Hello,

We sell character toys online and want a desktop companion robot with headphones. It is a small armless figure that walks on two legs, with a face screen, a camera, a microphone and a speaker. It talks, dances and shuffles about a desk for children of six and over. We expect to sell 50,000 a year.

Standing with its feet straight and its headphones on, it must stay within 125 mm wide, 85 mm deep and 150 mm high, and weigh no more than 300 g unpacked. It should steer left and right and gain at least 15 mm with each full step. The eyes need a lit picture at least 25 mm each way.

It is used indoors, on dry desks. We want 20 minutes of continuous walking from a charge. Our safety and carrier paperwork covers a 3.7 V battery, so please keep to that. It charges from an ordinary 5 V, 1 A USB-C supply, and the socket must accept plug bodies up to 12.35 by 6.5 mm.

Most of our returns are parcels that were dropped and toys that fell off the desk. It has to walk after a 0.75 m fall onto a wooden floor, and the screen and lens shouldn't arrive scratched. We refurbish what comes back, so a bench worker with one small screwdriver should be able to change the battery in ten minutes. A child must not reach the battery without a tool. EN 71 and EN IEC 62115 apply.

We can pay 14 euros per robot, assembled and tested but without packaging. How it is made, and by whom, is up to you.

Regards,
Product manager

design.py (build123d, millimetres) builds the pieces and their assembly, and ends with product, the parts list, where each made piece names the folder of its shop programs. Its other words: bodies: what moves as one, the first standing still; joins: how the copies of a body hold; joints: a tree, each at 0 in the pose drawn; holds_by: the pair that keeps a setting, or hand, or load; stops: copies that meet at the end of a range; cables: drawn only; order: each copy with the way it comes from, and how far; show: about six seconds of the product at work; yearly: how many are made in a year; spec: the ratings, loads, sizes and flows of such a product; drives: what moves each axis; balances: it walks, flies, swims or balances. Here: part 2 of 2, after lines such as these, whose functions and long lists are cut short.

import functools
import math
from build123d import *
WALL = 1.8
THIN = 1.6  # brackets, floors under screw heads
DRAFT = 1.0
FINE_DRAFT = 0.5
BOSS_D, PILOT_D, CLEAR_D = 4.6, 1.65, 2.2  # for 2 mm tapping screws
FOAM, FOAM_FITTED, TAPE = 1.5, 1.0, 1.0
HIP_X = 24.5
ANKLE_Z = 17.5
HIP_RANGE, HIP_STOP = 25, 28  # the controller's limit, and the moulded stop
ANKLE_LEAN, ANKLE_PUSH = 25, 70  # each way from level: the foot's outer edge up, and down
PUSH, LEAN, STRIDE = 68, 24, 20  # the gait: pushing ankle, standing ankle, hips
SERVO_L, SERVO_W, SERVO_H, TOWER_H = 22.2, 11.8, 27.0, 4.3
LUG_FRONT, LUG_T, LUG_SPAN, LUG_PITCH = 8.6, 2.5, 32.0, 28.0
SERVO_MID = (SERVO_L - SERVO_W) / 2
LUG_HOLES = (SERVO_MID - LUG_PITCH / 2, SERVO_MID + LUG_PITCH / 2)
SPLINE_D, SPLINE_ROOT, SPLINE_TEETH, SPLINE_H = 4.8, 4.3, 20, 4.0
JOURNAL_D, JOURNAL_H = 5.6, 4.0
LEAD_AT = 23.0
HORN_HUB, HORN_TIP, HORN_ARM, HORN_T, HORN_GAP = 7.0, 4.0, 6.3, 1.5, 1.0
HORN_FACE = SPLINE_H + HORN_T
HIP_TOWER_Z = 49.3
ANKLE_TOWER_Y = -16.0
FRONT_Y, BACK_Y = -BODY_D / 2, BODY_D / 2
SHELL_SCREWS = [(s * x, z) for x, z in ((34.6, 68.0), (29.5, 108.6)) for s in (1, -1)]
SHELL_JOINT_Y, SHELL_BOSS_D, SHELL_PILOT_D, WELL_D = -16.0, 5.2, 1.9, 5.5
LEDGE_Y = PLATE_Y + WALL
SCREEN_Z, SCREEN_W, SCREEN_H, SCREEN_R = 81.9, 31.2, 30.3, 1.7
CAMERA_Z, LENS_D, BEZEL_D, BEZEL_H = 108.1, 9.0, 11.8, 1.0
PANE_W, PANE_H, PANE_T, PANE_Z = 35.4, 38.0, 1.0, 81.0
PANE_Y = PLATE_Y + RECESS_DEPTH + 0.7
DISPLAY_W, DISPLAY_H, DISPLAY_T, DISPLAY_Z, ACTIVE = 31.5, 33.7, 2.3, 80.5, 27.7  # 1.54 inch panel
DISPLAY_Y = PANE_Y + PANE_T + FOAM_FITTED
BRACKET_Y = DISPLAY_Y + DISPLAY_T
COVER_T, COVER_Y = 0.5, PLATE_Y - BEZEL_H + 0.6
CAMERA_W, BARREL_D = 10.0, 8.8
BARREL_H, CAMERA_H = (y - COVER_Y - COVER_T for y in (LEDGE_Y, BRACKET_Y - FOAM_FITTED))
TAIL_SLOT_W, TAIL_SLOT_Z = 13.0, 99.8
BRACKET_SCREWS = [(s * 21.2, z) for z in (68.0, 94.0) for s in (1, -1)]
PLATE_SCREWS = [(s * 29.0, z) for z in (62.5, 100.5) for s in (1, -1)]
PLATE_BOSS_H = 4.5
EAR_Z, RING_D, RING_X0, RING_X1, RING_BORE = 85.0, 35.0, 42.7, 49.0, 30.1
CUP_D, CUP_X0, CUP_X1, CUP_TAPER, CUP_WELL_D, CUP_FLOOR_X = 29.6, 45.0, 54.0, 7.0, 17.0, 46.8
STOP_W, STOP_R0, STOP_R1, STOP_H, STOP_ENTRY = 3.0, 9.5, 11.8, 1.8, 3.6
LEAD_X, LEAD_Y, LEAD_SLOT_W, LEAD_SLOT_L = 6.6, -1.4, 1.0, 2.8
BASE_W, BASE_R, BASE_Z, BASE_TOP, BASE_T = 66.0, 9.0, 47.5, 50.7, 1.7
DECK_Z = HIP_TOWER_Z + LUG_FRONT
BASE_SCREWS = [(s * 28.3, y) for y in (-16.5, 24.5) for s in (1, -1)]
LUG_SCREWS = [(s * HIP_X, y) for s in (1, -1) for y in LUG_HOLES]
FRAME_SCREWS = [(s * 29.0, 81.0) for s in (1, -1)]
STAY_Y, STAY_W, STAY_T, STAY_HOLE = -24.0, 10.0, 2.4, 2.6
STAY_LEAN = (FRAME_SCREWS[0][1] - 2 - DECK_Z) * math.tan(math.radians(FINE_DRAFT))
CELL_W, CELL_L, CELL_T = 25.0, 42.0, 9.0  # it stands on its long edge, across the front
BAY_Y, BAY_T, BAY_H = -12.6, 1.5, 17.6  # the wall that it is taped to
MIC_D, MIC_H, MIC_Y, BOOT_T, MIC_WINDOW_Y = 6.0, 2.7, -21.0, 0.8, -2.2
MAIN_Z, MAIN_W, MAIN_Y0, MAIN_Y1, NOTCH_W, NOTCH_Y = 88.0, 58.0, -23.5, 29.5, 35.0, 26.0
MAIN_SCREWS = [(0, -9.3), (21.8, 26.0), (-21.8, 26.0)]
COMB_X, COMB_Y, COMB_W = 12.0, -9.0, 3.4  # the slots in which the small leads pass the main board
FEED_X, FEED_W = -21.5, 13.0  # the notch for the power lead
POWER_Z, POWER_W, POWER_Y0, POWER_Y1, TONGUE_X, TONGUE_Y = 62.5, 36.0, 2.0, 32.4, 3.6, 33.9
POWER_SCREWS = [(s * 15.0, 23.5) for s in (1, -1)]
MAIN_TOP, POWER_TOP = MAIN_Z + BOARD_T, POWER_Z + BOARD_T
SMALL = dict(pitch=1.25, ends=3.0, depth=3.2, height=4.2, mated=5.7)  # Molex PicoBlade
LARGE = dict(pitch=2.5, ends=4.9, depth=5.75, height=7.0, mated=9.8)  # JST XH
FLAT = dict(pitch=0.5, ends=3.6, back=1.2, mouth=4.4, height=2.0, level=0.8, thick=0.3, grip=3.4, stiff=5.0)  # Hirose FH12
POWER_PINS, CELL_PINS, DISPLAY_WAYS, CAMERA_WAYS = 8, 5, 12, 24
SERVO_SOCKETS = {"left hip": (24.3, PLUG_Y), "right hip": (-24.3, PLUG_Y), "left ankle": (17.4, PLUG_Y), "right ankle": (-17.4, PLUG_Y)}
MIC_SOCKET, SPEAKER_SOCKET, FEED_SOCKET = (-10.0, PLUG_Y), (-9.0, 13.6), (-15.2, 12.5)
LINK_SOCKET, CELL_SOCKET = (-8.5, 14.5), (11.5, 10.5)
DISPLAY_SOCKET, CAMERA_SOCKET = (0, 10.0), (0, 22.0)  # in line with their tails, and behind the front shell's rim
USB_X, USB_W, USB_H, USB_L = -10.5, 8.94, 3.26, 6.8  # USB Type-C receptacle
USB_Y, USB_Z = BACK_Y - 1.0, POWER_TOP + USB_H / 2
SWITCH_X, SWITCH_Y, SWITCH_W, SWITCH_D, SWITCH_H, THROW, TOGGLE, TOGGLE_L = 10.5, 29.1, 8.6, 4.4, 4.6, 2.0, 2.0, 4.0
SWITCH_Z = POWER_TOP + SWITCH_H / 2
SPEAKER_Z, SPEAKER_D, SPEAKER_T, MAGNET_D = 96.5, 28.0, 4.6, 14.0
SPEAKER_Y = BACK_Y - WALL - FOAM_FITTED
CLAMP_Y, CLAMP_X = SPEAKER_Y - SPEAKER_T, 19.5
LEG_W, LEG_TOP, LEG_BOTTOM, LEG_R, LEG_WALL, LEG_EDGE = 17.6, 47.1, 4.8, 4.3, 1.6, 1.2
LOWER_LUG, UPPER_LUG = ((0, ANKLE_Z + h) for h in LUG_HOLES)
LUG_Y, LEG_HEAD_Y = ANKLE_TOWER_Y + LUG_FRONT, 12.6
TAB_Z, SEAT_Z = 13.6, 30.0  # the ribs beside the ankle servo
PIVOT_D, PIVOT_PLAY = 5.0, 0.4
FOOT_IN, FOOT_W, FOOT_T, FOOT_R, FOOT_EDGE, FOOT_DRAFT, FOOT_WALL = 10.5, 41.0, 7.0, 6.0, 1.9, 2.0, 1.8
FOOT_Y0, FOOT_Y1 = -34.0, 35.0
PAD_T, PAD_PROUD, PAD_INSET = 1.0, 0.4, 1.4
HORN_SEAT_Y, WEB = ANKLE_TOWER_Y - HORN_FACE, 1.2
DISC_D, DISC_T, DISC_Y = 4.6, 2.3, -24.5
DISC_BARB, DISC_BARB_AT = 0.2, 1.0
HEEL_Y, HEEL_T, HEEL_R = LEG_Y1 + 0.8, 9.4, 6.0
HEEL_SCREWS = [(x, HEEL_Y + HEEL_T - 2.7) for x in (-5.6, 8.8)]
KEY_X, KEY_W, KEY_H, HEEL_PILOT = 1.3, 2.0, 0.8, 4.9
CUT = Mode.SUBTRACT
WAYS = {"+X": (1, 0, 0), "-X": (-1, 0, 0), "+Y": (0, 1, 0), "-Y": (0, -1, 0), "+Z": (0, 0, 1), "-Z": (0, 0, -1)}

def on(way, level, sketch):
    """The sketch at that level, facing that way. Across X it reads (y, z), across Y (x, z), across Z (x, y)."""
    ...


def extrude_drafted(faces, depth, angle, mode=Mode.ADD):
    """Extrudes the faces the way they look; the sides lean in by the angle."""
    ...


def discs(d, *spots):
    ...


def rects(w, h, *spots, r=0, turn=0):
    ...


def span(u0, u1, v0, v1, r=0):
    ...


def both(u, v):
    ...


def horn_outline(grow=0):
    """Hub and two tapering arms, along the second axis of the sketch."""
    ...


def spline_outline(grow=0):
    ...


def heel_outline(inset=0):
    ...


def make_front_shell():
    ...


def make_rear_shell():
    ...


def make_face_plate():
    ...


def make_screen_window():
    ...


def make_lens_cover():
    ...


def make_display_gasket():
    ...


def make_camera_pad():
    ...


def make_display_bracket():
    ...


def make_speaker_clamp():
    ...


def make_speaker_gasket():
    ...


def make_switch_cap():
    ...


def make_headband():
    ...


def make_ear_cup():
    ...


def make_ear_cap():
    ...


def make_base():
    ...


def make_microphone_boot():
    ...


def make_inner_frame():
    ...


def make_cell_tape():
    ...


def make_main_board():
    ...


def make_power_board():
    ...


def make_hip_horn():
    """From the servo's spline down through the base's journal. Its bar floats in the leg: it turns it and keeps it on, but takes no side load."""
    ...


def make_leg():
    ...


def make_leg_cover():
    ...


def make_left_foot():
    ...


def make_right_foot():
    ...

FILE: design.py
@functools.cache
def make_left_ankle_bracket():
    axis, back = (0, ANKLE_Z), HEEL_Y + HEEL_T
    with BuildPart() as bracket:
        extrude_drafted(on("+Y", HEEL_Y, heel_outline()), HEEL_T, DRAFT)
        fillet(bracket.faces().sort_by(Axis.Y)[-1].edges().sort_by(Axis.Z)[1:], 1.2)
        split(bisect_by=Plane.XY.offset(FOOT_T))
        # hollow toward the leg, round the pivot's bush and two screw blocks
        extrude_drafted(on("+Y", HEEL_Y, heel_outline(FOOT_WALL) & span(-20, 20, FOOT_T + KEY_H + 1.3, 40)), HEEL_T - FOOT_WALL, DRAFT, mode=CUT)
        blocks = [(x + math.copysign(0.45, x), FOOT_T + 3.4) for x, _ in HEEL_SCREWS]
        extrude_drafted(on("-Y", back - FOOT_WALL, rects(BOSS_D + 0.9, 5.2, *blocks, r=1)), 3.1, DRAFT)
        extrude_drafted(on("-Y", back - FOOT_WALL, discs(PIVOT_D + 3.2, axis)), HEEL_T - FOOT_WALL, DRAFT)
        extrude_drafted(on("+Y", HEEL_Y, discs(PIVOT_D + PIVOT_PLAY, axis)), HEEL_T, FINE_DRAFT, mode=CUT)
        extrude_drafted(on("+Z", FOOT_T, discs(PILOT_D, *HEEL_SCREWS)), HEEL_PILOT, FINE_DRAFT, mode=CUT)
        extrude(on("+Y", HEEL_Y, span(KEY_X - KEY_W / 2 - 0.1, KEY_X + KEY_W / 2 + 0.1, FOOT_T, FOOT_T + KEY_H + 0.1)), HEEL_T, mode=CUT)
    return bracket.part


def make_right_ankle_bracket():
    with BuildPart() as bracket:
        mirror(make_left_ankle_bracket(), about=Plane.YZ)
    return bracket.part


def make_pivot_cap():
    with BuildPart() as cap:
        extrude(on("+Z", DISC_BARB_AT, discs(DISC_D + 0.08)), DISC_T - DISC_BARB_AT)
        fillet(cap.edges().sort_by(Axis.Z)[-1], 0.4)
        # a soft barb holds it over the horn's screw, and a pin lifts it out
        extrude_drafted(on("-Z", DISC_BARB_AT, discs(DISC_D + 2 * DISC_BARB)), DISC_BARB_AT, 20)
        extrude(discs(DISC_D - 2.4), 1, mode=CUT)
    return cap.part


def make_sole_pad():
    with BuildPart() as pad:
        inset = PAD_INSET + 0.2
        extrude(rects(FOOT_W - 2 * inset, FOOT_Y1 - FOOT_Y0 - 2 * inset, r=FOOT_R - inset), PAD_T)
        # it leaves the bracket's screws free, on either foot
        (inner, y), (outer, _) = ((x + FOOT_IN - FOOT_W / 2, y - (FOOT_Y0 + FOOT_Y1) / 2) for x, y in HEEL_SCREWS)
        extrude(rects(15, 5, *both(inner - 5, y), r=2.4) + rects(5 - 2 * outer, 5, (0, y), r=2.4), PAD_T, mode=CUT)
    return pad.part




def make_servo_case():
    with BuildPart() as case:
        extrude(on("+Z", -SERVO_H, rects(SERVO_L, SERVO_W, (SERVO_MID, 0), r=0.8)), SERVO_H - TOWER_H)
        extrude(on("-Z", -LUG_FRONT, rects(LUG_SPAN, SERVO_W, (SERVO_MID, 0), r=1.5)), LUG_T)
        extrude(on("-Z", 0, discs(SERVO_W - 0.2) + discs(5.6, (6, 0))), TOWER_H)
        extrude(on("-Z", -LUG_FRONT, discs(2.1, *[(x, 0) for x in LUG_HOLES])), LUG_T, mode=CUT)
        extrude(on("-Z", 0, discs(JOURNAL_D + 0.1)), JOURNAL_H, mode=CUT)
    return case.part


def make_servo_output():
    with BuildPart() as output:
        extrude(on("+Z", -JOURNAL_H, discs(JOURNAL_D)), JOURNAL_H + 0.3)
        extrude(spline_outline(), SPLINE_H)
        extrude(on("-Z", SPLINE_H, discs(PILOT_D)), 6.5, mode=CUT)
    return output.part


def make_servo_horn():
    with BuildPart() as horn:
        extrude(on("+Z", SPLINE_H, Rot(0, 0, 90) * horn_outline()), HORN_T)
        extrude(on("+Z", HORN_GAP, discs(HORN_HUB - 0.1)), SPLINE_H - HORN_GAP)
        extrude(on("+Z", HORN_GAP, spline_outline(0.01)), SPLINE_H - HORN_GAP, mode=CUT)
        extrude(on("+Z", SPLINE_H, discs(2.1, (0, 0), *both(HORN_ARM, 0))), HORN_T, mode=CUT)
    return horn.part


def make_display():
    with BuildPart() as display:
        extrude(rects(DISPLAY_W, DISPLAY_H), -DISPLAY_T)
        extrude(rects(ACTIVE, ACTIVE, (0, SCREEN_Z - DISPLAY_Z)), 0.1)
    return display.part


def make_camera():
    with BuildPart() as camera:
        extrude(discs(BARREL_D), -BARREL_H)
        extrude(on("-Z", -BARREL_H, rects(CAMERA_W, CAMERA_W, r=0.8)), CAMERA_H - BARREL_H)
        extrude_drafted(on("-Z", 0, discs(BARREL_D - 1.6)), 0.9, 60, mode=CUT)
        extrude(on("+Z", -0.9, discs(3.2)), 0.6)
        fillet(camera.edges(Select.LAST).sort_by(Axis.Z)[-1], 0.5)
    return camera.part


def make_microphone():
    with BuildPart() as capsule:
        extrude(discs(MIC_D), MIC_H)
    return capsule.part


def make_speaker():
    with BuildPart() as speaker:
        extrude(discs(SPEAKER_D), -2.4)
        extrude(discs(MAGNET_D), -SPEAKER_T)
        extrude_drafted(on("-Z", 0, discs(SPEAKER_D - 7)), 1.2, 70, mode=CUT)
    return speaker.part


def make_cell():
    with BuildPart() as cell:
        extrude(rects(CELL_L, CELL_W), CELL_T)
        fillet(cell.edges().filter_by(Axis.X), 2)
    return cell.part


def plug_outline(pins, kind, grip=0):
    """The plug's body, with the rib that keys it."""
    width, depth = kind["pitch"] * (pins - 1) + kind["ends"] * 0.6 + grip, kind["depth"] * 0.65 + grip
    return rects(width, depth) + span(-kind["pitch"] / 2, kind["pitch"] / 2, -kind["depth"] / 2, 0)


def make_socket(pins, kind):
    with BuildPart() as socket:
        extrude(rects(kind["pitch"] * (pins - 1) + kind["ends"], kind["depth"]), kind["height"])
        extrude(on("+Z", 1.5, plug_outline(pins, kind)), kind["height"], mode=CUT)
    return socket.part


def make_plug(pins, kind):
    with BuildPart() as plug:
        extrude(on("+Z", 1.5, plug_outline(pins, kind, 0.04)), kind["mated"] - 1.5)
        extrude(on("-Z", kind["mated"], rects(kind["pitch"] * (pins - 1) + kind["ends"], kind["depth"] * 0.65)), 0.8)
    return plug.part


def tail_section(ways, grip=0):
    return rects(FLAT["pitch"] * (ways + 1), FLAT["thick"] - grip, (0, FLAT["level"]))


def make_tail_socket(ways):
    """Its mouth looks toward -y; the latch is drawn shut."""
    half = (FLAT["pitch"] * (ways - 1) + FLAT["ends"]) / 2
    with BuildPart() as socket:
        extrude(span(-half, half, -FLAT["mouth"], FLAT["back"]), FLAT["height"])
        extrude(on("+Y", -FLAT["mouth"], tail_section(ways, 0.04)), FLAT["grip"], mode=CUT)
    return socket.part


def make_tail_end(ways):
    with BuildPart() as end:
        extrude(on("-Y", FLAT["grip"] - FLAT["mouth"], tail_section(ways)), FLAT["stiff"])
    return end.part


def make_usb_socket():
    with BuildPart() as socket:
        extrude(on("-Y", 0, rects(USB_W, USB_H, r=1.2)), USB_L)
        extrude(on("-Y", 0, rects(8.34, 2.56, r=1.2)), 6.2, mode=CUT)
        extrude(on("+Y", -6.2, rects(6.69, 0.7)), 4.45)
    return socket.part


def make_switch_body():
    with BuildPart() as body:
        extrude(rects(SWITCH_W, SWITCH_D), SWITCH_H)
        extrude(on("-Y", SWITCH_D / 2, rects(TOGGLE + THROW, TOGGLE + 0.1, (0, SWITCH_H / 2))), 0.5, mode=CUT)
        extrude(on("-Y", SWITCH_D / 2 - 0.5, rects(TOGGLE + THROW + 2, TOGGLE + 1.1, (0, SWITCH_H / 2))), 2.1, mode=CUT)
    return body.part


def make_switch_slider():
    with BuildPart() as slider:
        extrude(on("-Y", SWITCH_D / 2 - 0.55, rects(TOGGLE + 2, TOGGLE + 1, (0, SWITCH_H / 2))), 2)
        extrude(on("+Y", SWITCH_D / 2 - 0.55, rects(TOGGLE, TOGGLE, (0, SWITCH_H / 2))), TOGGLE_L + 0.55)
    return slider.part


def make_screw(d, length):
    """Tapping screw, pan head with a cross recess; the shank points to -z."""
    head, high = 1.9 * d, 0.83 * d
    with BuildPart() as screw:
        extrude(discs(head), high)
        fillet(screw.edges().sort_by(Axis.Z)[-1], 0.35 * d)
        extrude(discs(d), -length)
        chamfer(screw.edges().sort_by(Axis.Z)[0], 0.3 * d)
        extrude(on("-Z", high, rects(d, 0.22 * d) + rects(0.22 * d, d)), 0.5 * d, mode=CUT)
    return screw.part


# Places


def at(point, way="+Z", x_dir=None):
    """Puts a piece's origin at the point, with its z axis that way."""
    return Plane(point, x_dir=x_dir or ((0, 1, 0) if way[1] == "X" else (1, 0, 0)), z_dir=WAYS[way]).location


SIDES = {"left": 1, "right": -1}
LEGS = [Pos(s * HIP_X, 0, 0) for s in SIDES.values()]
HIPS = [at((s * HIP_X, 0, HIP_TOWER_Z), "-Z", (0, 1, 0)) for s in SIDES.values()]
ANKLES = [at((s * HIP_X, ANKLE_TOWER_Y, ANKLE_Z), "-Y", (0, 0, 1)) for s in SIDES.values()]
EARS = [at((0, 0, EAR_Z), way) for way in ("+X", "-X")]
MIC_Z = BASE_Z + BASE_T + BOOT_T
CELL_Y = BAY_Y - TAPE + 0.1
LENGTHWISE = Rot(0, 0, 90)

if __name__ == "__main__":
    servo_case, servo_output, horn, hip_horn = make_servo_case(), make_servo_output(), make_servo_horn(), make_hip_horn()
    leg, leg_cover, pivot_cap, sole_pad = make_leg(), make_leg_cover(), make_pivot_cap(), make_sole_pad()
    ear_cup, ear_cap = make_ear_cup(), make_ear_cap()
    screw, long_screw, leg_screw = (make_screw(2, length) for length in (6, 8, 25))
    shell_screw = make_screw(2.3, 16)
    servo_socket, servo_plug = make_socket(3, SMALL), make_plug(3, SMALL)
    power_socket, power_plug = make_socket(POWER_PINS, LARGE), make_plug(POWER_PINS, LARGE)
    power_places = [Pos(*FEED_SOCKET, MAIN_TOP) * LENGTHWISE, Pos(*LINK_SOCKET, POWER_TOP) * LENGTHWISE]
    short_screws = [
        *[at((x, y, DECK_Z)) for x, y in BASE_SCREWS],  # 1 to 4: frame to base
        *[at((x, y, POWER_TOP)) for x, y in POWER_SCREWS],  # 5, 6: power board
        *[at((x, y, MAIN_TOP)) for x, y in MAIN_SCREWS],  # 7 to 9: main board
        *[at((x, BRACKET_Y + THIN, z), "+Y") for x, z in BRACKET_SCREWS],  # 10 to 13: display bracket
        *[at((x, LEDGE_Y + PLATE_BOSS_H + THIN, z), "+Y") for x, z in PLATE_SCREWS],  # 14 to 17: face plate
        *[at((x, CLAMP_Y - THIN, z), "-Y") for x, z in both(CLAMP_X, SPEAKER_Z)],  # 18, 19: speaker clamp
        *[ear * Pos(0, 0, CUP_FLOOR_X + THIN) for ear in EARS],  # 20, 21: ear cups
        *[at((s * (HIP_X + x), y, FOOT_T - FOOT_WALL), "-Z") for s in SIDES.values() for x, y in HEEL_SCREWS],  # 22 to 25: ankle brackets
        *[place * Pos(0, 0, HORN_FACE) for place in HIPS],  # 26, 27: hip horns
        *[place * at((-HORN_ARM, 0, SPLINE_H), "-Z") for place in ANKLES],  # 28, 29: ankle horns' arms to the feet
    ]
    long_screws = [
        *[at((x, y, DECK_Z + LUG_T)) for x, y in LUG_SCREWS],  # 1 to 4: hip servos
        *[at((x, STAY_Y + STAY_T - STAY_LEAN, z), "+Y") for x, z in FRAME_SCREWS],  # 5, 6: frame to front shell
        *[place * Pos(0, 0, HORN_FACE + WEB) for place in ANKLES],  # 7, 8: feet and horns to the ankle servos
        *[place * at((0, LUG_Y + LUG_T, LOWER_LUG[1]), "+Y") for place in LEGS],  # 9, 10: the ankle servos' lower lugs
    ]
    assembly = Compound(children=[
        Location() * make_base(),  # Base-1
        Location() * make_inner_frame(),  # Inner frame-1
        Location() * make_front_shell(),  # Front shell-1
        Location() * make_rear_shell(),  # Rear shell-1
        Location() * make_face_plate(),  # Face plate-1
        at((0, PANE_Y + PANE_T, PANE_Z), "-Y") * make_screen_window(),  # Screen window-1
        at((0, PANE_Y + PANE_T + FOAM, PANE_Z), "-Y") * make_display_gasket(),  # Display gasket-1
        at((0, DISPLAY_Y, DISPLAY_Z), "-Y") * make_display(),  # Display-1
        at((0, COVER_Y + COVER_T, CAMERA_Z), "-Y") * make_lens_cover(),  # Lens cover-1
        at((0, COVER_Y + COVER_T, CAMERA_Z), "-Y") * make_camera(),  # Camera-1
        at((0, BRACKET_Y, CAMERA_Z), "-Y") * make_camera_pad(),  # Camera pad-1
        Location() * make_display_bracket(),  # Display bracket-1
        Location() * make_headband(),  # Headband-1
        *[ear * ear_cup for ear in EARS],  # Ear cup
        *[ear * ear_cap for ear in EARS],  # Ear cap
        at((0, BACK_Y - WALL, SPEAKER_Z), "-Y") * make_speaker_gasket(),  # Speaker gasket-1
        at((0, SPEAKER_Y, SPEAKER_Z), "+Y") * make_speaker(),  # Speaker-1
        at((0, CLAMP_Y, SPEAKER_Z), "-Y") * make_speaker_clamp(),  # Speaker clamp-1
        Pos(0, MIC_Y, MIC_Z - BOOT_T) * make_microphone_boot(),  # Microphone boot-1
        Pos(0, MIC_Y, MIC_Z) * make_microphone(),  # Microphone-1
        at((0, CELL_Y + TAPE, DECK_Z + BAY_H / 2 + 1), "-Y") * make_cell_tape(),  # Cell tape-1
        at((0, CELL_Y, DECK_Z + CELL_W / 2), "-Y") * make_cell(),  # Cell-1
        Pos(0, 0, POWER_Z) * make_power_board(),  # Power board-1
        Pos(USB_X, USB_Y, USB_Z) * make_usb_socket(),  # USB socket-1
        Pos(SWITCH_X, SWITCH_Y, POWER_TOP) * make_switch_body(),  # Power switch-1
        Pos(SWITCH_X + THROW / 2, SWITCH_Y, POWER_TOP) * make_switch_slider(),  # Switch slider-1
        at((SWITCH_X + THROW / 2, BACK_Y - WALL - 0.2, SWITCH_Z), "+Y") * make_switch_cap(),  # Switch cap-1
        Pos(*CELL_SOCKET, POWER_TOP) * LENGTHWISE * make_socket(CELL_PINS, LARGE),  # Cell socket-1
        Pos(*CELL_SOCKET, POWER_TOP) * LENGTHWISE * make_plug(CELL_PINS, LARGE),  # Cell plug-1
        Pos(0, 0, MAIN_Z) * make_main_board(),  # Main board-1
        *[place * power_socket for place in power_places],  # Power socket
        *[place * power_plug for place in power_places],  # Power plug
        *[Pos(x, y, MAIN_TOP) * servo_socket for x, y in SERVO_SOCKETS.values()],  # Servo socket
        *[Pos(x, y, MAIN_TOP) * servo_plug for x, y in SERVO_SOCKETS.values()],  # Servo plug
        Pos(*MIC_SOCKET, MAIN_TOP) * make_socket(4, SMALL),  # Microphone socket-1
        Pos(*MIC_SOCKET, MAIN_TOP) * make_plug(4, SMALL),  # Microphone plug-1
        Pos(*SPEAKER_SOCKET, MAIN_TOP) * LENGTHWISE * make_socket(2, SMALL),  # Speaker socket-1
        Pos(*SPEAKER_SOCKET, MAIN_TOP) * LENGTHWISE * make_plug(2, SMALL),  # Speaker plug-1
        Pos(*DISPLAY_SOCKET, MAIN_TOP) * make_tail_socket(DISPLAY_WAYS),  # Display socket-1
        Pos(*DISPLAY_SOCKET, MAIN_TOP) * make_tail_end(DISPLAY_WAYS),  # Display tail end-1
        Pos(*CAMERA_SOCKET, MAIN_TOP) * make_tail_socket(CAMERA_WAYS),  # Camera socket-1
        Pos(*CAMERA_SOCKET, MAIN_TOP) * make_tail_end(CAMERA_WAYS),  # Camera tail end-1
        *[place * servo_case for place in HIPS + ANKLES],  # Servo case
        *[place * servo_output for place in HIPS + ANKLES],  # Servo output
        *[place * hip_horn for place in HIPS],  # Hip horn
        *[place * horn for place in ANKLES],  # Servo horn
        *[place * leg for place in LEGS],  # Leg
        *[place * leg_cover for place in LEGS],  # Leg cover
        LEGS[0] * make_left_foot(),  # Left foot-1
        LEGS[1] * make_right_foot(),  # Right foot-1
        LEGS[0] * make_left_ankle_bracket(),  # Left ankle bracket-1
        LEGS[1] * make_right_ankle_bracket(),  # Right ankle bracket-1
        *[place * at((0, DISC_Y, ANKLE_Z), "-Y") * pivot_cap for place in LEGS],  # Pivot cap
        *[Pos(s * (HIP_X - FOOT_IN + FOOT_W / 2), (FOOT_Y0 + FOOT_Y1) / 2, 0) * sole_pad for s in SIDES.values()],  # Sole pad
        *[place * screw for place in short_screws],  # Screw
        *[place * long_screw for place in long_screws],  # Long screw
        *[place * at((0, LEG_HEAD_Y, UPPER_LUG[1]), "+Y") * leg_screw for place in LEGS],  # Leg screw
        *[at((x, SHELL_JOINT_Y + THIN, z), "+Y") * shell_screw for x, z in SHELL_SCREWS],  # Shell screw
    ])


def copies(name, *numbers):
    return [f"{name}-{n}" for n in numbers]


def put(what, way, travel):
    return {"put": [what] if isinstance(what, str) else what, "from": WAYS[way], "travel": travel}


def moulded(folder, finish, material="ABS"):
    return {"folder": folder, "material": material, "finish": finish}


def bought(name, grams, finish, material="PA6"):
    return {"bought": name, "grams": grams, "finish": finish, "material": material}


def servo(n):
    return [f"Servo case-{n}", f"Servo output-{n}"]


def leg_steps(n, side):
    """The ankle's lead is pressed into its channel in the open leg, and its plug pushed straight up the duct beside the hip servo.
    The leg follows it, and closes round the journal and the hip horn; the foot goes onto the ankle spline."""
    foot, bracket = f"{side.title()} foot-1", f"{side.title()} ankle bracket-1"
    return [
        {"group": f"{side} leg", "steps": [{"put": [f"Leg-{n}"]}, put(servo(n + 2), "+Y", 30), put(f"Long screw-{n + 8}", "+Y", 30)]},
        {"put": [f"@{side} leg"], "path": [[0, -STOP_ENTRY, 0], [0, 0, -30]]},
        put(f"Leg cover-{n}", "+Y", 40),
        put(f"Leg screw-{n}", "+Y", 30),
        {"group": f"{side} foot", "steps": [{"put": [foot]}, put(f"Servo horn-{n}", "+Y", 10), put(f"Screw-{27 + n}", "+Y", 12)]},
        {"put": [f"@{side} foot"], "path": [[0, -3.2, 0], [0, 0, -30]]},
        put(f"Long screw-{n + 6}", "-Y", 16),
        put(f"Pivot cap-{n}", "-Y", 6),
        put(bracket, "+Y", 20),
        put(copies("Screw", 20 + 2 * n, 21 + 2 * n), "-Z", 14),
        put(f"Sole pad-{n}", "-Z", 5),
    ]


def step(side, hips):
    """One foot's outer edge pushes the weight over the other sole. It then lifts, level; the hips swing it on, and it lets the body down again."""
    s, other = SIDES[side], "right" if side == "left" else "left"
    return [
        {"move": {f"{side} ankle": s * PUSH, f"{other} ankle": s * LEAN}, "seconds": 0.6},
        {"move": {f"{side} ankle": s * LEAN}, "seconds": 0.3},
        {"move": {"left hip": hips, "right hip": hips}, "seconds": 0.5},
        {"move": {f"{side} ankle": s * PUSH}, "seconds": 0.3},
        {"move": {"left ankle": 0, "right ankle": 0}, "seconds": 0.5},
    ]


def plug_top(spot, kind, level=MAIN_TOP):
    return (*spot, level + kind["mated"])


def arch(start, end, way="+Z", body="body"):
    """Half a turn of a lead from start to end, bulging that way."""
    middle, arm, up = (Vector(start) + Vector(end)) / 2, (Vector(start) - Vector(end)) / 2, Vector(WAYS[way])
    turns = [(math.cos(k * math.pi / 4), math.sin(k * math.pi / 4)) for k in range(5)]
    return [[body, list(middle + arm * c + up * arm.length * s), [round(v, 2) for v in up * c - arm.normalized() * s]] for c, s in turns]


def arch_to_plug(x, y, spot, kind):
    """Up through the main board's slot or notch at x, y, and down into the plug."""
    top = plug_top(spot, kind)
    return [["body", [x, y, MAIN_Z - 3], WAYS["+Z"]], *arch((x, y, top[2]), top)]


def in_body(*points):
    return [["body", list(point)] for point in points]


def lead(colours, d, across, through, twists=None):
    """The cores of a lead: they start side by side along across, and follow its bends. twists: degrees about the lead, by stop."""
    spots, twists = [Vector(stop[1]) for stop in through], twists or {}
    ways = [(Vector(stop[2]) if len(stop) > 2 else spots[k + 1] - spots[k - 1]).normalized() for k, stop in enumerate(through)]
    side, shifts = Vector(WAYS[across]), []
    for k, (last, way) in enumerate(zip([ways[0], *ways], ways)):
        side -= (last + way) * (side.dot(way) / (1 + last.dot(way)))
        side = side.rotate(Axis((0, 0, 0), way), twists.get(k, 0))
        shifts.append(side * d)
    cables = []
    for k, colour in enumerate(colours):
        places = [spot + shift * (k - (len(colours) - 1) / 2) for spot, shift in zip(spots, shifts)]
        stops = [[stop[0], [round(v, 2) for v in place], *([] if n + 1 in twists and n else stop[2:])] for n, (stop, place) in enumerate(zip(through, places))]
        cables.append({"d": d, "finish": f"{colour} rubber", "through": stops})
    return cables


def hip_lead(side):
    """Straight up from the servo, inboard of the way to the frame's screw."""
    s, socket = SIDES[side], SERVO_SOCKETS[f"{side} hip"]
    x, y, z = s * HIP_X, -SERVO_W / 2, HIP_TOWER_Z + LEAD_AT
    bend = arch((x, y, z), (x, y, z + 2 * (y - COMB_Y)), "-Y")[:3]
    return lead(SERVO_CORES, CORE_D, "+X", [*bend, *arch_to_plug(socket[0], COMB_Y, socket, SMALL)])


def ankle_lead(side):
    """Round the servo's lower end with a quarter twist, up the channel at its side and the duct beside the hip, where it hangs free to follow the leg."""
    s, leg, socket = SIDES[side], f"{side} leg", SERVO_SOCKETS[f"{side} ankle"]
    gap, exit_y, end = s * (HIP_X - LEAD_X), ANKLE_TOWER_Y + LEAD_AT, ANKLE_Z - SERVO_W / 2
    through = [
        *arch((s * HIP_X, exit_y, end), (gap, exit_y, end), "-Z", leg),
        [leg, [gap, (exit_y + LEAD_Y) / 2, (end + SEAT_Z - 2) / 2], [0, -0.7, 1]],
        [leg, [gap, LEAD_Y, SEAT_Z - 2], WAYS["+Z"]],
        [leg, [gap, LEAD_Y, LEG_TOP], WAYS["+Z"]],
        ["body", [s * 16.2, LEAD_Y, DECK_Z + 4], WAYS["+Z"]],
        *in_body((s * 15.6, -2.4, 69), (s * 16.2, -6.5, 76)),
        *arch_to_plug(socket[0], COMB_Y, socket, SMALL),
    ]
    return lead(SERVO_CORES, CORE_D, "-X", through, {1: 19, 2: 28, 3: 28, 4: 15, **dict.fromkeys((9, 10, 11), -30)})


def cell_lead():
    """Two cores for each pole, and the thermistor's between them."""
    x, y, z = plug_top(CELL_SOCKET, LARGE, POWER_TOP)
    high = DECK_Z + CELL_W - 2.8
    start = ["body", [x, CELL_Y, high], WAYS["+Y"]]
    return lead(("red", "black", "white", "black", "red"), POWER_CORE_D, "+Z", [start, *arch((x, y - 2 * (high - z), z), (x, y, z))[2:]])


def power_lead():
    """VMOT twice, ground three times, VSYS, and the charger's two signals."""
    x, y, z = plug_top(LINK_SOCKET, LARGE, POWER_TOP)
    rise_x, rise_y = FEED_X - 1.8, FEED_SOCKET[1]
    start, rise = Vector(x, y, z), Vector(rise_x, rise_y, MAIN_Z - 3)
    way = [["body", list(start), WAYS["+Z"]], ["body", list((start + rise) / 2), [rise_x - x, rise_y - y, -3]]]
    colours = ("red", "red", "black", "black", "black", "orange", "yellow", "green")
    return lead(colours, POWER_CORE_D, "+Y", [*way, *arch_to_plug(rise_x, rise_y, FEED_SOCKET, LARGE)])


def microphone_lead():
    start = ["body", [0, MIC_Y, MIC_Z + MIC_H], WAYS["+Z"]]
    way = [
        ["body", [0, MIC_Y + 2, MIC_Z + MIC_H + 2], WAYS["+Y"]],
        ["body", [0, MIC_WINDOW_Y - 2, MIC_Z + MIC_H + 2], WAYS["+Y"]],
        ["body", [0, MIC_WINDOW_Y, MIC_Z + MIC_H + 4], WAYS["+Z"]],
        *in_body((-2, MIC_WINDOW_Y - 0.6, 66), (-10, -6, 76)),
    ]
    return lead(("black", "white", "yellow", "red"), FINE_CORE_D, "+X", [start, *way, *arch_to_plug(-COMB_X - 1.8, COMB_Y, MIC_SOCKET, SMALL)], {7: 55})


def speaker_lead():
    """Its loop lets the rear shell stand 50 mm off while it is plugged."""
    x, y, z = plug_top(SPEAKER_SOCKET, SMALL)
    start = ["body", [x, SPEAKER_Y - 2.4, SPEAKER_Z + 9], WAYS["-Y"]]
    way = [*in_body((x, 18, 110)), *arch((x, -8, 112), (x, -8, z + 7), "-Y"), *in_body((x, 0, z + 7)), *arch((x, y - 10, z + 2), (x, y, z + 2))[2:]]
    return lead(("black", "red"), CORE_D, "+X", [start, *way, ["body", [x, y, z], WAYS["-Z"]]], {7: 45, 8: 45})


def tail(way, crest, socket):
    """A flat flexible tail. It keeps to the middle plane, so it bends only across its thickness; its hump is the slack for plugging it."""
    end = [0, socket[1] - FLAT["mouth"] + FLAT["grip"] - FLAT["stiff"], MAIN_TOP + FLAT["level"]]
    return {"d": FLAT["thick"], "finish": "#c8861e plastic", "through": [*way, ["body", [0, *crest], WAYS["+Y"]], ["body", end, WAYS["+Y"]]]}


def display_tail():
    """Round the foot of the bracket, and up its back between the ribs."""
    foot, back = DISPLAY_Z - DISPLAY_H / 2, BRACKET_Y + THIN + 0.6
    way = [*arch((0, BRACKET_Y - 0.6, foot), (0, back, foot), "-Z"), ["body", [0, back, MAIN_TOP + 2], WAYS["+Z"]]]
    return tail(way, (-16, MAIN_TOP + 10), DISPLAY_SOCKET)


def camera_tail():
    """Through the bracket's slot, and over the display's tail and socket."""
    foot = CAMERA_Z - CAMERA_W / 2
    way = [["body", [0, BRACKET_Y - 2, foot], WAYS["-Z"]], ["body", [0, BRACKET_Y, TAIL_SLOT_Z], WAYS["+Y"]]]
    return tail(way, (-2, MAIN_TOP + 15), CAMERA_SOCKET)


SERVO_CORES = ("brown", "red", "orange")
POWER_CORE_D, CORE_D, FINE_CORE_D = 1.3, 0.8, 0.5  # 22, 28 and 32 AWG
WHITE, PINK, BLACK = "#f4f2f0 plastic", "#fba3bd plastic", "#1c1c1e plastic"
SERVO = "micro servo 9 g, SG90 pattern, 4.8 to 6 V, 0.18 N m, 0.65 A at stall, 120 degrees of travel, plastic gears, potentiometer, PicoBlade lead"
SWITCH = "slide switch SPDT, right angle, 2 mm travel, with detent, OS102011MA1Q"
SOCKETS = {"Servo": 4, "Power": 2, "Cell": 1, "Microphone": 1, "Speaker": 1}
TAILS = ("Display", "Camera")
MAIN_SOCKETS = [*(f"{name} socket-1" for name in ("Power", "Microphone", "Speaker", *TAILS)), *copies("Servo socket", 1, 2, 3, 4)]

product = {
    "name": "Desktop companion robot with headphones",
    "yearly": 50000,
    "pieces": {
        "Front shell": moulded("front_shell", WHITE),
        "Rear shell": moulded("rear_shell", WHITE),
        "Face plate": moulded("face_plate", PINK),
        "Display bracket": moulded("display_bracket", BLACK),
        "Headband": moulded("headband", PINK),
        "Ear cup": moulded("ear_cup", PINK),
        "Ear cap": moulded("ear_cap", WHITE),
        "Base": moulded("base", WHITE),
        "Inner frame": moulded("inner_frame", BLACK),
        "Speaker clamp": moulded("speaker_clamp", BLACK),
        "Switch cap": moulded("switch_cap", PINK),
        "Leg": moulded("leg", PINK),
        "Leg cover": moulded("leg_cover", PINK),
        "Hip horn": moulded("hip_horn", "white plastic", "acetal (POM)"),
        "Left foot": moulded("left_foot", WHITE),
        "Right foot": moulded("right_foot", WHITE),
        "Left ankle bracket": moulded("left_ankle_bracket", WHITE),
        "Right ankle bracket": moulded("right_ankle_bracket", WHITE),
        "Pivot cap": moulded("pivot_cap", PINK, "TPE"),
        "Microphone boot": moulded("microphone_boot", "black rubber", "silicone"),
        "Screen window": {"folder": "screen_window", "material": "PC", "finish": "#060608 plastic"},  # smoked: black until the display shines through
        "Lens cover": {"folder": "lens_cover", "material": "PC", "finish": "clear"},
        "Display gasket": {"folder": "display_gasket", "material": "foam", "finish": "black foam"},
        "Camera pad": {"folder": "camera_pad", "material": "foam", "finish": "black foam"},
        "Speaker gasket": {"folder": "speaker_gasket", "material": "foam", "finish": "black foam"},
        "Cell tape": {"folder": "cell_tape", "material": "foam", "finish": "white foam"},
        "Sole pad": {"folder": "sole_pad", "material": "rubber", "finish": "dark grey rubber"},
        "Main board": {"folder": "main_board", "material": "FR4", "finish": "green plastic"},
        "Power board": {"folder": "power_board", "material": "FR4", "finish": "green plastic"},
        "Servo case": bought(SERVO, 8.5, "#1f3fa8 plastic", "ABS"),
        "Servo output": bought(SERVO, 0.5, "white plastic", "acetal (POM)"),
        "Servo horn": bought("servo horn, two arms, 20 teeth, 4.8 mm spline", 0.2, "black plastic"),  # supplied with its arms cut to 16.6 over all and drilled 2.1
        "Display": bought("TFT display 1.54 inch, 240 x 240, ST7789, 3.3 V, 12-way tail 75 long", 5.5, "black plastic", "glass"),
        "Camera": bought("camera module OV2640, 2 MP, fixed focus, 24-way tail 60 long", 1.2, "black plastic"),
        "Microphone": bought("digital microphone capsule 6 x 2.7, PDM, 3.3 V, four-wire lead", 0.4, "aluminium", "aluminium"),
        "Speaker": bought("speaker 28 mm, 8 ohm 1 W, with lead", 5.5, "blackened steel", "steel"),
        "Cell": bought("lithium polymer cell 902540, 3.7 V 800 mAh 20C, with 8 A protection circuit, 10k B3950 thermistor and five-wire lead", 20, "aluminium", "aluminium"),
        "USB socket": bought("USB-C receptacle, 6 pins, 5 V 3 A, GCT USB4125", 0.5, "stainless steel", "stainless steel"),
        "Power switch": bought(SWITCH, 0.5, "zinc steel", "steel"),
        "Switch slider": bought(SWITCH, 0.1, "black plastic"),
        "Servo socket": bought("header Molex PicoBlade, 3 pins, 1 A", 0.1, "ivory plastic"),
        "Servo plug": bought("plug Molex PicoBlade, 3 pins, 1 A", 0.1, "white plastic"),
        "Microphone socket": bought("header Molex PicoBlade, 4 pins, 1 A", 0.1, "ivory plastic"),
        "Microphone plug": bought("plug Molex PicoBlade, 4 pins, 1 A", 0.1, "white plastic"),
        "Speaker socket": bought("header Molex PicoBlade, 2 pins, 1 A", 0.1, "ivory plastic"),
        "Speaker plug": bought("plug Molex PicoBlade, 2 pins, 1 A", 0.1, "white plastic"),
        "Power socket": bought("header JST XH, 8 pins, 3 A a pin", 0.9, "ivory plastic"),
        "Power plug": bought("plug JST XH, 8 pins, 3 A a pin", 0.6, "white plastic"),
        "Cell socket": bought("header JST XH, 5 pins, 3 A a pin", 0.6, "ivory plastic"),
        "Cell plug": bought("plug JST XH, 5 pins, 3 A a pin", 0.4, "white plastic"),

        "Display socket": bought("flip-lock socket Hirose FH12-12S-0.5SH, 12 ways", 0.2, "ivory plastic"),
        "Camera socket": bought("flip-lock socket Hirose FH12-24S-0.5SH, 24 ways", 0.3, "ivory plastic"),
        "Display tail end": bought("stiffened end of the display's tail, 12 ways at 0.5 mm", 0.02, "#c8861e plastic"),
        "Camera tail end": bought("stiffened end of the camera's tail, 24 ways at 0.5 mm", 0.03, "#c8861e plastic"),
        "Screw": {"bought": "TAPPING 2x6", "finish": "blackened steel"},
        "Long screw": {"bought": "TAPPING 2x8"},
        "Leg screw": {"bought": "TAPPING 2x25"},
        "Shell screw": {"bought": "TAPPING 2.3x16"},
    },
    "bodies": {
        "body": ["Base-1"],
        **{f"{side} leg": [f"Leg-{n}", f"Leg cover-{n}", f"Servo output-{n}", f"Hip horn-{n}", f"Screw-{25 + n}", f"Servo case-{n + 2}", f"Long screw-{n + 8}", f"Leg screw-{n}"] for n, side in enumerate(SIDES, 1)},
        **{f"{side} foot": [f"{side.title()} foot-1", f"{side.title()} ankle bracket-1", f"Servo output-{n + 2}", f"Servo horn-{n}", f"Long screw-{n + 6}", f"Screw-{27 + n}", f"Pivot cap-{n}", f"Sole pad-{n}", *copies("Screw", 20 + 2 * n, 21 + 2 * n)] for n, side in enumerate(SIDES, 1)},
        "slider": ["Switch slider-1", "Switch cap-1"],
    },
    "joins": [
        # the lens cover is cemented; the other glue is the adhesive backing of the die-cut pieces
        ["Screen window-1", "Face plate-1", "glue"],
        ["Lens cover-1", "Face plate-1", "glue"],
        ["Display gasket-1", "Screen window-1", "glue"],
        ["Camera pad-1", "Display bracket-1", "glue"],
        ["Speaker gasket-1", "Rear shell-1", "glue"],
        ["Cell tape-1", "Inner frame-1", "glue"],
        ["Cell-1", "Cell tape-1", "glue"],
        ["Sole pad-1", "Left foot-1", "glue"],
        ["Sole pad-2", "Right foot-1", "glue"],
        ["Pivot cap-1", "Left foot-1", "press"],
        ["Pivot cap-2", "Right foot-1", "press"],
        ["Microphone boot-1", "Base-1", "press"],
        ["Microphone-1", "Microphone boot-1", "press"],
        ["Switch cap-1", "Switch slider-1", "press"],
        *[[f"Ear cap-{n}", f"Ear cup-{n}", "snap"] for n in (1, 2)],
        *[[part, "Power board-1", "solder"] for part in ("USB socket-1", "Power switch-1", "Cell socket-1", "Power socket-2")],
        *[[part, "Main board-1", "solder"] for part in MAIN_SOCKETS],
        *[[f"{name} tail end-1", f"{name} socket-1", "press"] for name in TAILS],  # the latch presses each tail onto sprung contacts
        *[[f"{name} plug-{n + 1}", f"{name} socket-{n + 1}", "press"] for name, count in SOCKETS.items() for n in range(count)],  # sprung contacts and a friction lock hold each plug
    ],
    # A lug stops each hip at HIP_STOP. Combined limit, kept by the controller: while an ankle pushes, the two hips differ by no more than
    # 42 less 0.6 x its angle (27 at a push of 25, nil at 70); the feet then stay 2 mm apart. Level feet clear each other at any hip angles.
    "joints": [
        *[{"name": f"{side} hip", "type": "hinge", "on": "body", "moves": f"{side} leg", "at": [s * HIP_X, 0, BASE_Z], "axis": [0, 0, 1], "range": [-HIP_RANGE, HIP_RANGE]} for side, s in SIDES.items()],
        *[{"name": f"{side} ankle", "type": "hinge", "on": f"{side} leg", "moves": f"{side} foot", "at": [s * HIP_X, 0, ANKLE_Z], "axis": [0, 1, 0], "range": sorted((-s * ANKLE_LEAN, s * ANKLE_PUSH))} for side, s in SIDES.items()],
        {"name": "power", "type": "slide", "on": "body", "moves": "slider", "at": [SWITCH_X + THROW / 2, SWITCH_Y, SWITCH_Z], "axis": [1, 0, 0], "range": [-THROW, 0], "holds_by": ["Power switch-1", "Switch slider-1"]},
    ],
    "stops": [{"joint": "power", "at": end, "between": ["Switch slider-1", "Power switch-1"]} for end in (-THROW, 0)],
    "drives": [{"joint": joint, "by": servo(n), "rated": 0.08, "peak": 0.176, "speed": 600, "brake": False} for n, joint in enumerate(SERVO_SOCKETS, 1)],
    "balances": True,
    # Rails
    #   VBUS   5 V, 0.5 A usual and 1 A peak, from the USB socket through the 1.1 A resettable fuse F2: for the charger (0.26 A into the cell) and, by a diode, VSYS. The servos never draw on it
    #   cell   3.0 to 4.2 V, 1.4 A walking. With four servos stalled, the radio sending and the speaker loud it gives 14.4 + 2.5 + 1 = 17.9 W: 5.8 A at the 3.1 V to which a cell of 3.6 V
    #          then sags. The cell bears 16 A, its protection 8 A, the fuse F1 6 A, and its plug has two 3 A contacts and two cores for each pole
    #   VMOT   the cell, switched: 4.7 A peak, on two cores of the power lead to the main board's J1; ground returns on three
    #   VSYS   2.9 to 4.7 V, 1.1 A peak, from USB or else from the cell, switched; one core of the power lead; for U8 and the amplifier
    #   +5V    5 V 3 A from VMOT by the step-up converter U3 (6.5 A switch), which the processor turns on to move: four servos stall at 4 x 0.65 = 2.6 A.
    #          At rest diodes give the servos the cell's voltage. Each has its own 0.75 A resettable fuse and current-sensing switch, Q1 to Q4, before its 1 A plug
    #   +4V5   0.5 A from VSYS by the logic's own step-up converter U8, which holds it down to 2 V; for U2
    #   +3V3   0.6 A by the step-down converter U2; for the radio module, display, microphone and accelerometer; +2V8 and +1V2, 0.1 A each, from U5 and U6, for the camera
    # Loads and inputs, all on the main board
    #   left hip, right hip, left ankle, right ankle servos: J2 to J5, three-wire leads; each has its own driver and potentiometer, and no brake
    #   display: J6, 12-way tail; camera: J7, 24-way tail; microphone: J8, four wires; speaker: J9, two wires, from the amplifier U4; accelerometer: U7
    #   battery gauge: a divider on VMOT reads the cell, with or without USB; one on VSYS tells that USB is in; "charging" and "full" come on two cores of the power lead, and light a red and a green lamp at the back
    # There is no stop button: the slide switch cuts VMOT and VSYS, and so every drive. The firmware rests the servos and U3 while USB is in, and when the cell, between steps, is under 3.6 V.
    # It cuts a servo off for 10 s once that has taken over 0.4 A for 1 s; a reset of the processor opens all four switches.
    "cables": [
        *[core for route in (hip_lead, ankle_lead) for side in SIDES for core in route(side)],
        *cell_lead(),
        *power_lead(),
        *microphone_lead(),
        *speaker_lead(),
        display_tail(),
        camera_tail(),
    ],
    # The hip servos are centred before their horns go on. Each ankle servo is driven to ANKLE_SET before its foot goes on, level, so that its centre is the middle of the ankle's range.
    # Each plug comes on its part's lead. The tails are plugged in the open, from above, once the front shell is screwed home; the cell's plug is the last.
    "order": [
        {"put": ["Base-1"]},
        put("Microphone boot-1", "+Z", 10),
        put("Microphone-1", "+Z", 10),
        put("Inner frame-1", "+Z", 15),
        put(copies("Screw", 1, 2, 3, 4), "+Z", 40),
        *[put(servo(n), "+Z", 45) for n in (1, 2)],
        put(copies("Long screw", 1, 2, 3, 4), "+Z", 40),
        put(copies("Hip horn", 1, 2), "-Z", 12),
        put(copies("Screw", 26, 27), "-Z", 14),
        *leg_steps(1, "left"),
        *leg_steps(2, "right"),
        put("Cell tape-1", "-Y", 25),
        put("Cell-1", "-Y", 25),
        {"group": "power board", "steps": [{"put": ["Power board-1"]}, put(["USB socket-1", "Cell socket-1", "Power socket-2"], "+Z", 12), put(["Power switch-1", "Switch slider-1"], "+Z", 12)]},
        put("@power board", "+Z", 30),
        put(copies("Screw", 5, 6), "+Z", 35),
        put("Power plug-2", "+Z", 12),
        {"group": "main board", "steps": [{"put": ["Main board-1"]}, put(MAIN_SOCKETS, "+Z", 12)]},
        put("@main board", "+Z", 10),
        put(copies("Screw", 7, 8, 9), "+Z", 15),
        put(["Power plug-1", "Microphone plug-1", *copies("Servo plug", 1, 2, 3, 4)], "+Z", 12),
        {"group": "bracket", "steps": [{"put": ["Display bracket-1"]}, put("Camera pad-1", "-Y", 5)]},
        {"group": "face", "steps": [
            {"put": ["Face plate-1"]},
            put("Screen window-1", "+Y", 10),
            put("Display gasket-1", "+Y", 10),
            put(["Display-1", "Camera-1"], "+Y", 10),
            put("@bracket", "+Y", 10),
            put(copies("Screw", 10, 11, 12, 13), "+Y", 10),
            put("Lens cover-1", "-Y", 5),
        ]},
        {"group": "front", "steps": [{"put": ["Front shell-1"]}, put("@face", "-Y", 15), put(copies("Screw", 14, 15, 16, 17), "+Y", 40)]},
        put("@front", "-Y", 45),
        put(copies("Long screw", 5, 6), "+Y", 65),
        *[{"put": [f"{name} tail end-1"], "path": [[0, -4, 0], [0, 0, 12], [0, 40, 0]]} for name in TAILS],
        put("Headband-1", "+Y", 55),
        put("Switch cap-1", "+Y", 8),
        put("Speaker plug-1", "+Z", 12),
        put("Cell plug-1", "+Z", 8),
        {"group": "rear", "steps": [
            {"put": ["Rear shell-1"]},
            put("Speaker gasket-1", "-Y", 55),
            put("Speaker-1", "-Y", 55),
            put("Speaker clamp-1", "-Y", 55),
            put(copies("Screw", 18, 19), "-Y", 55),
        ]},
        put("@rear", "+Y", 60),
        put(copies("Shell screw", 1, 2, 3, 4), "+Y", 70),
        put(copies("Ear cup", 1), "+X", 12),
        put(copies("Ear cup", 2), "-X", 12),
        put("Screw-20", "+X", 15),
        put("Screw-21", "-X", 15),
        put("Ear cap-1", "+X", 12),
        put("Ear cap-2", "-X", 12),
    ],
    "show": [*step("left", STRIDE), *step("right", -STRIDE), *step("left", 0)],
    "spec": {"size": [110, 75, 135], "grams": 252, "volts": 3.7},
}
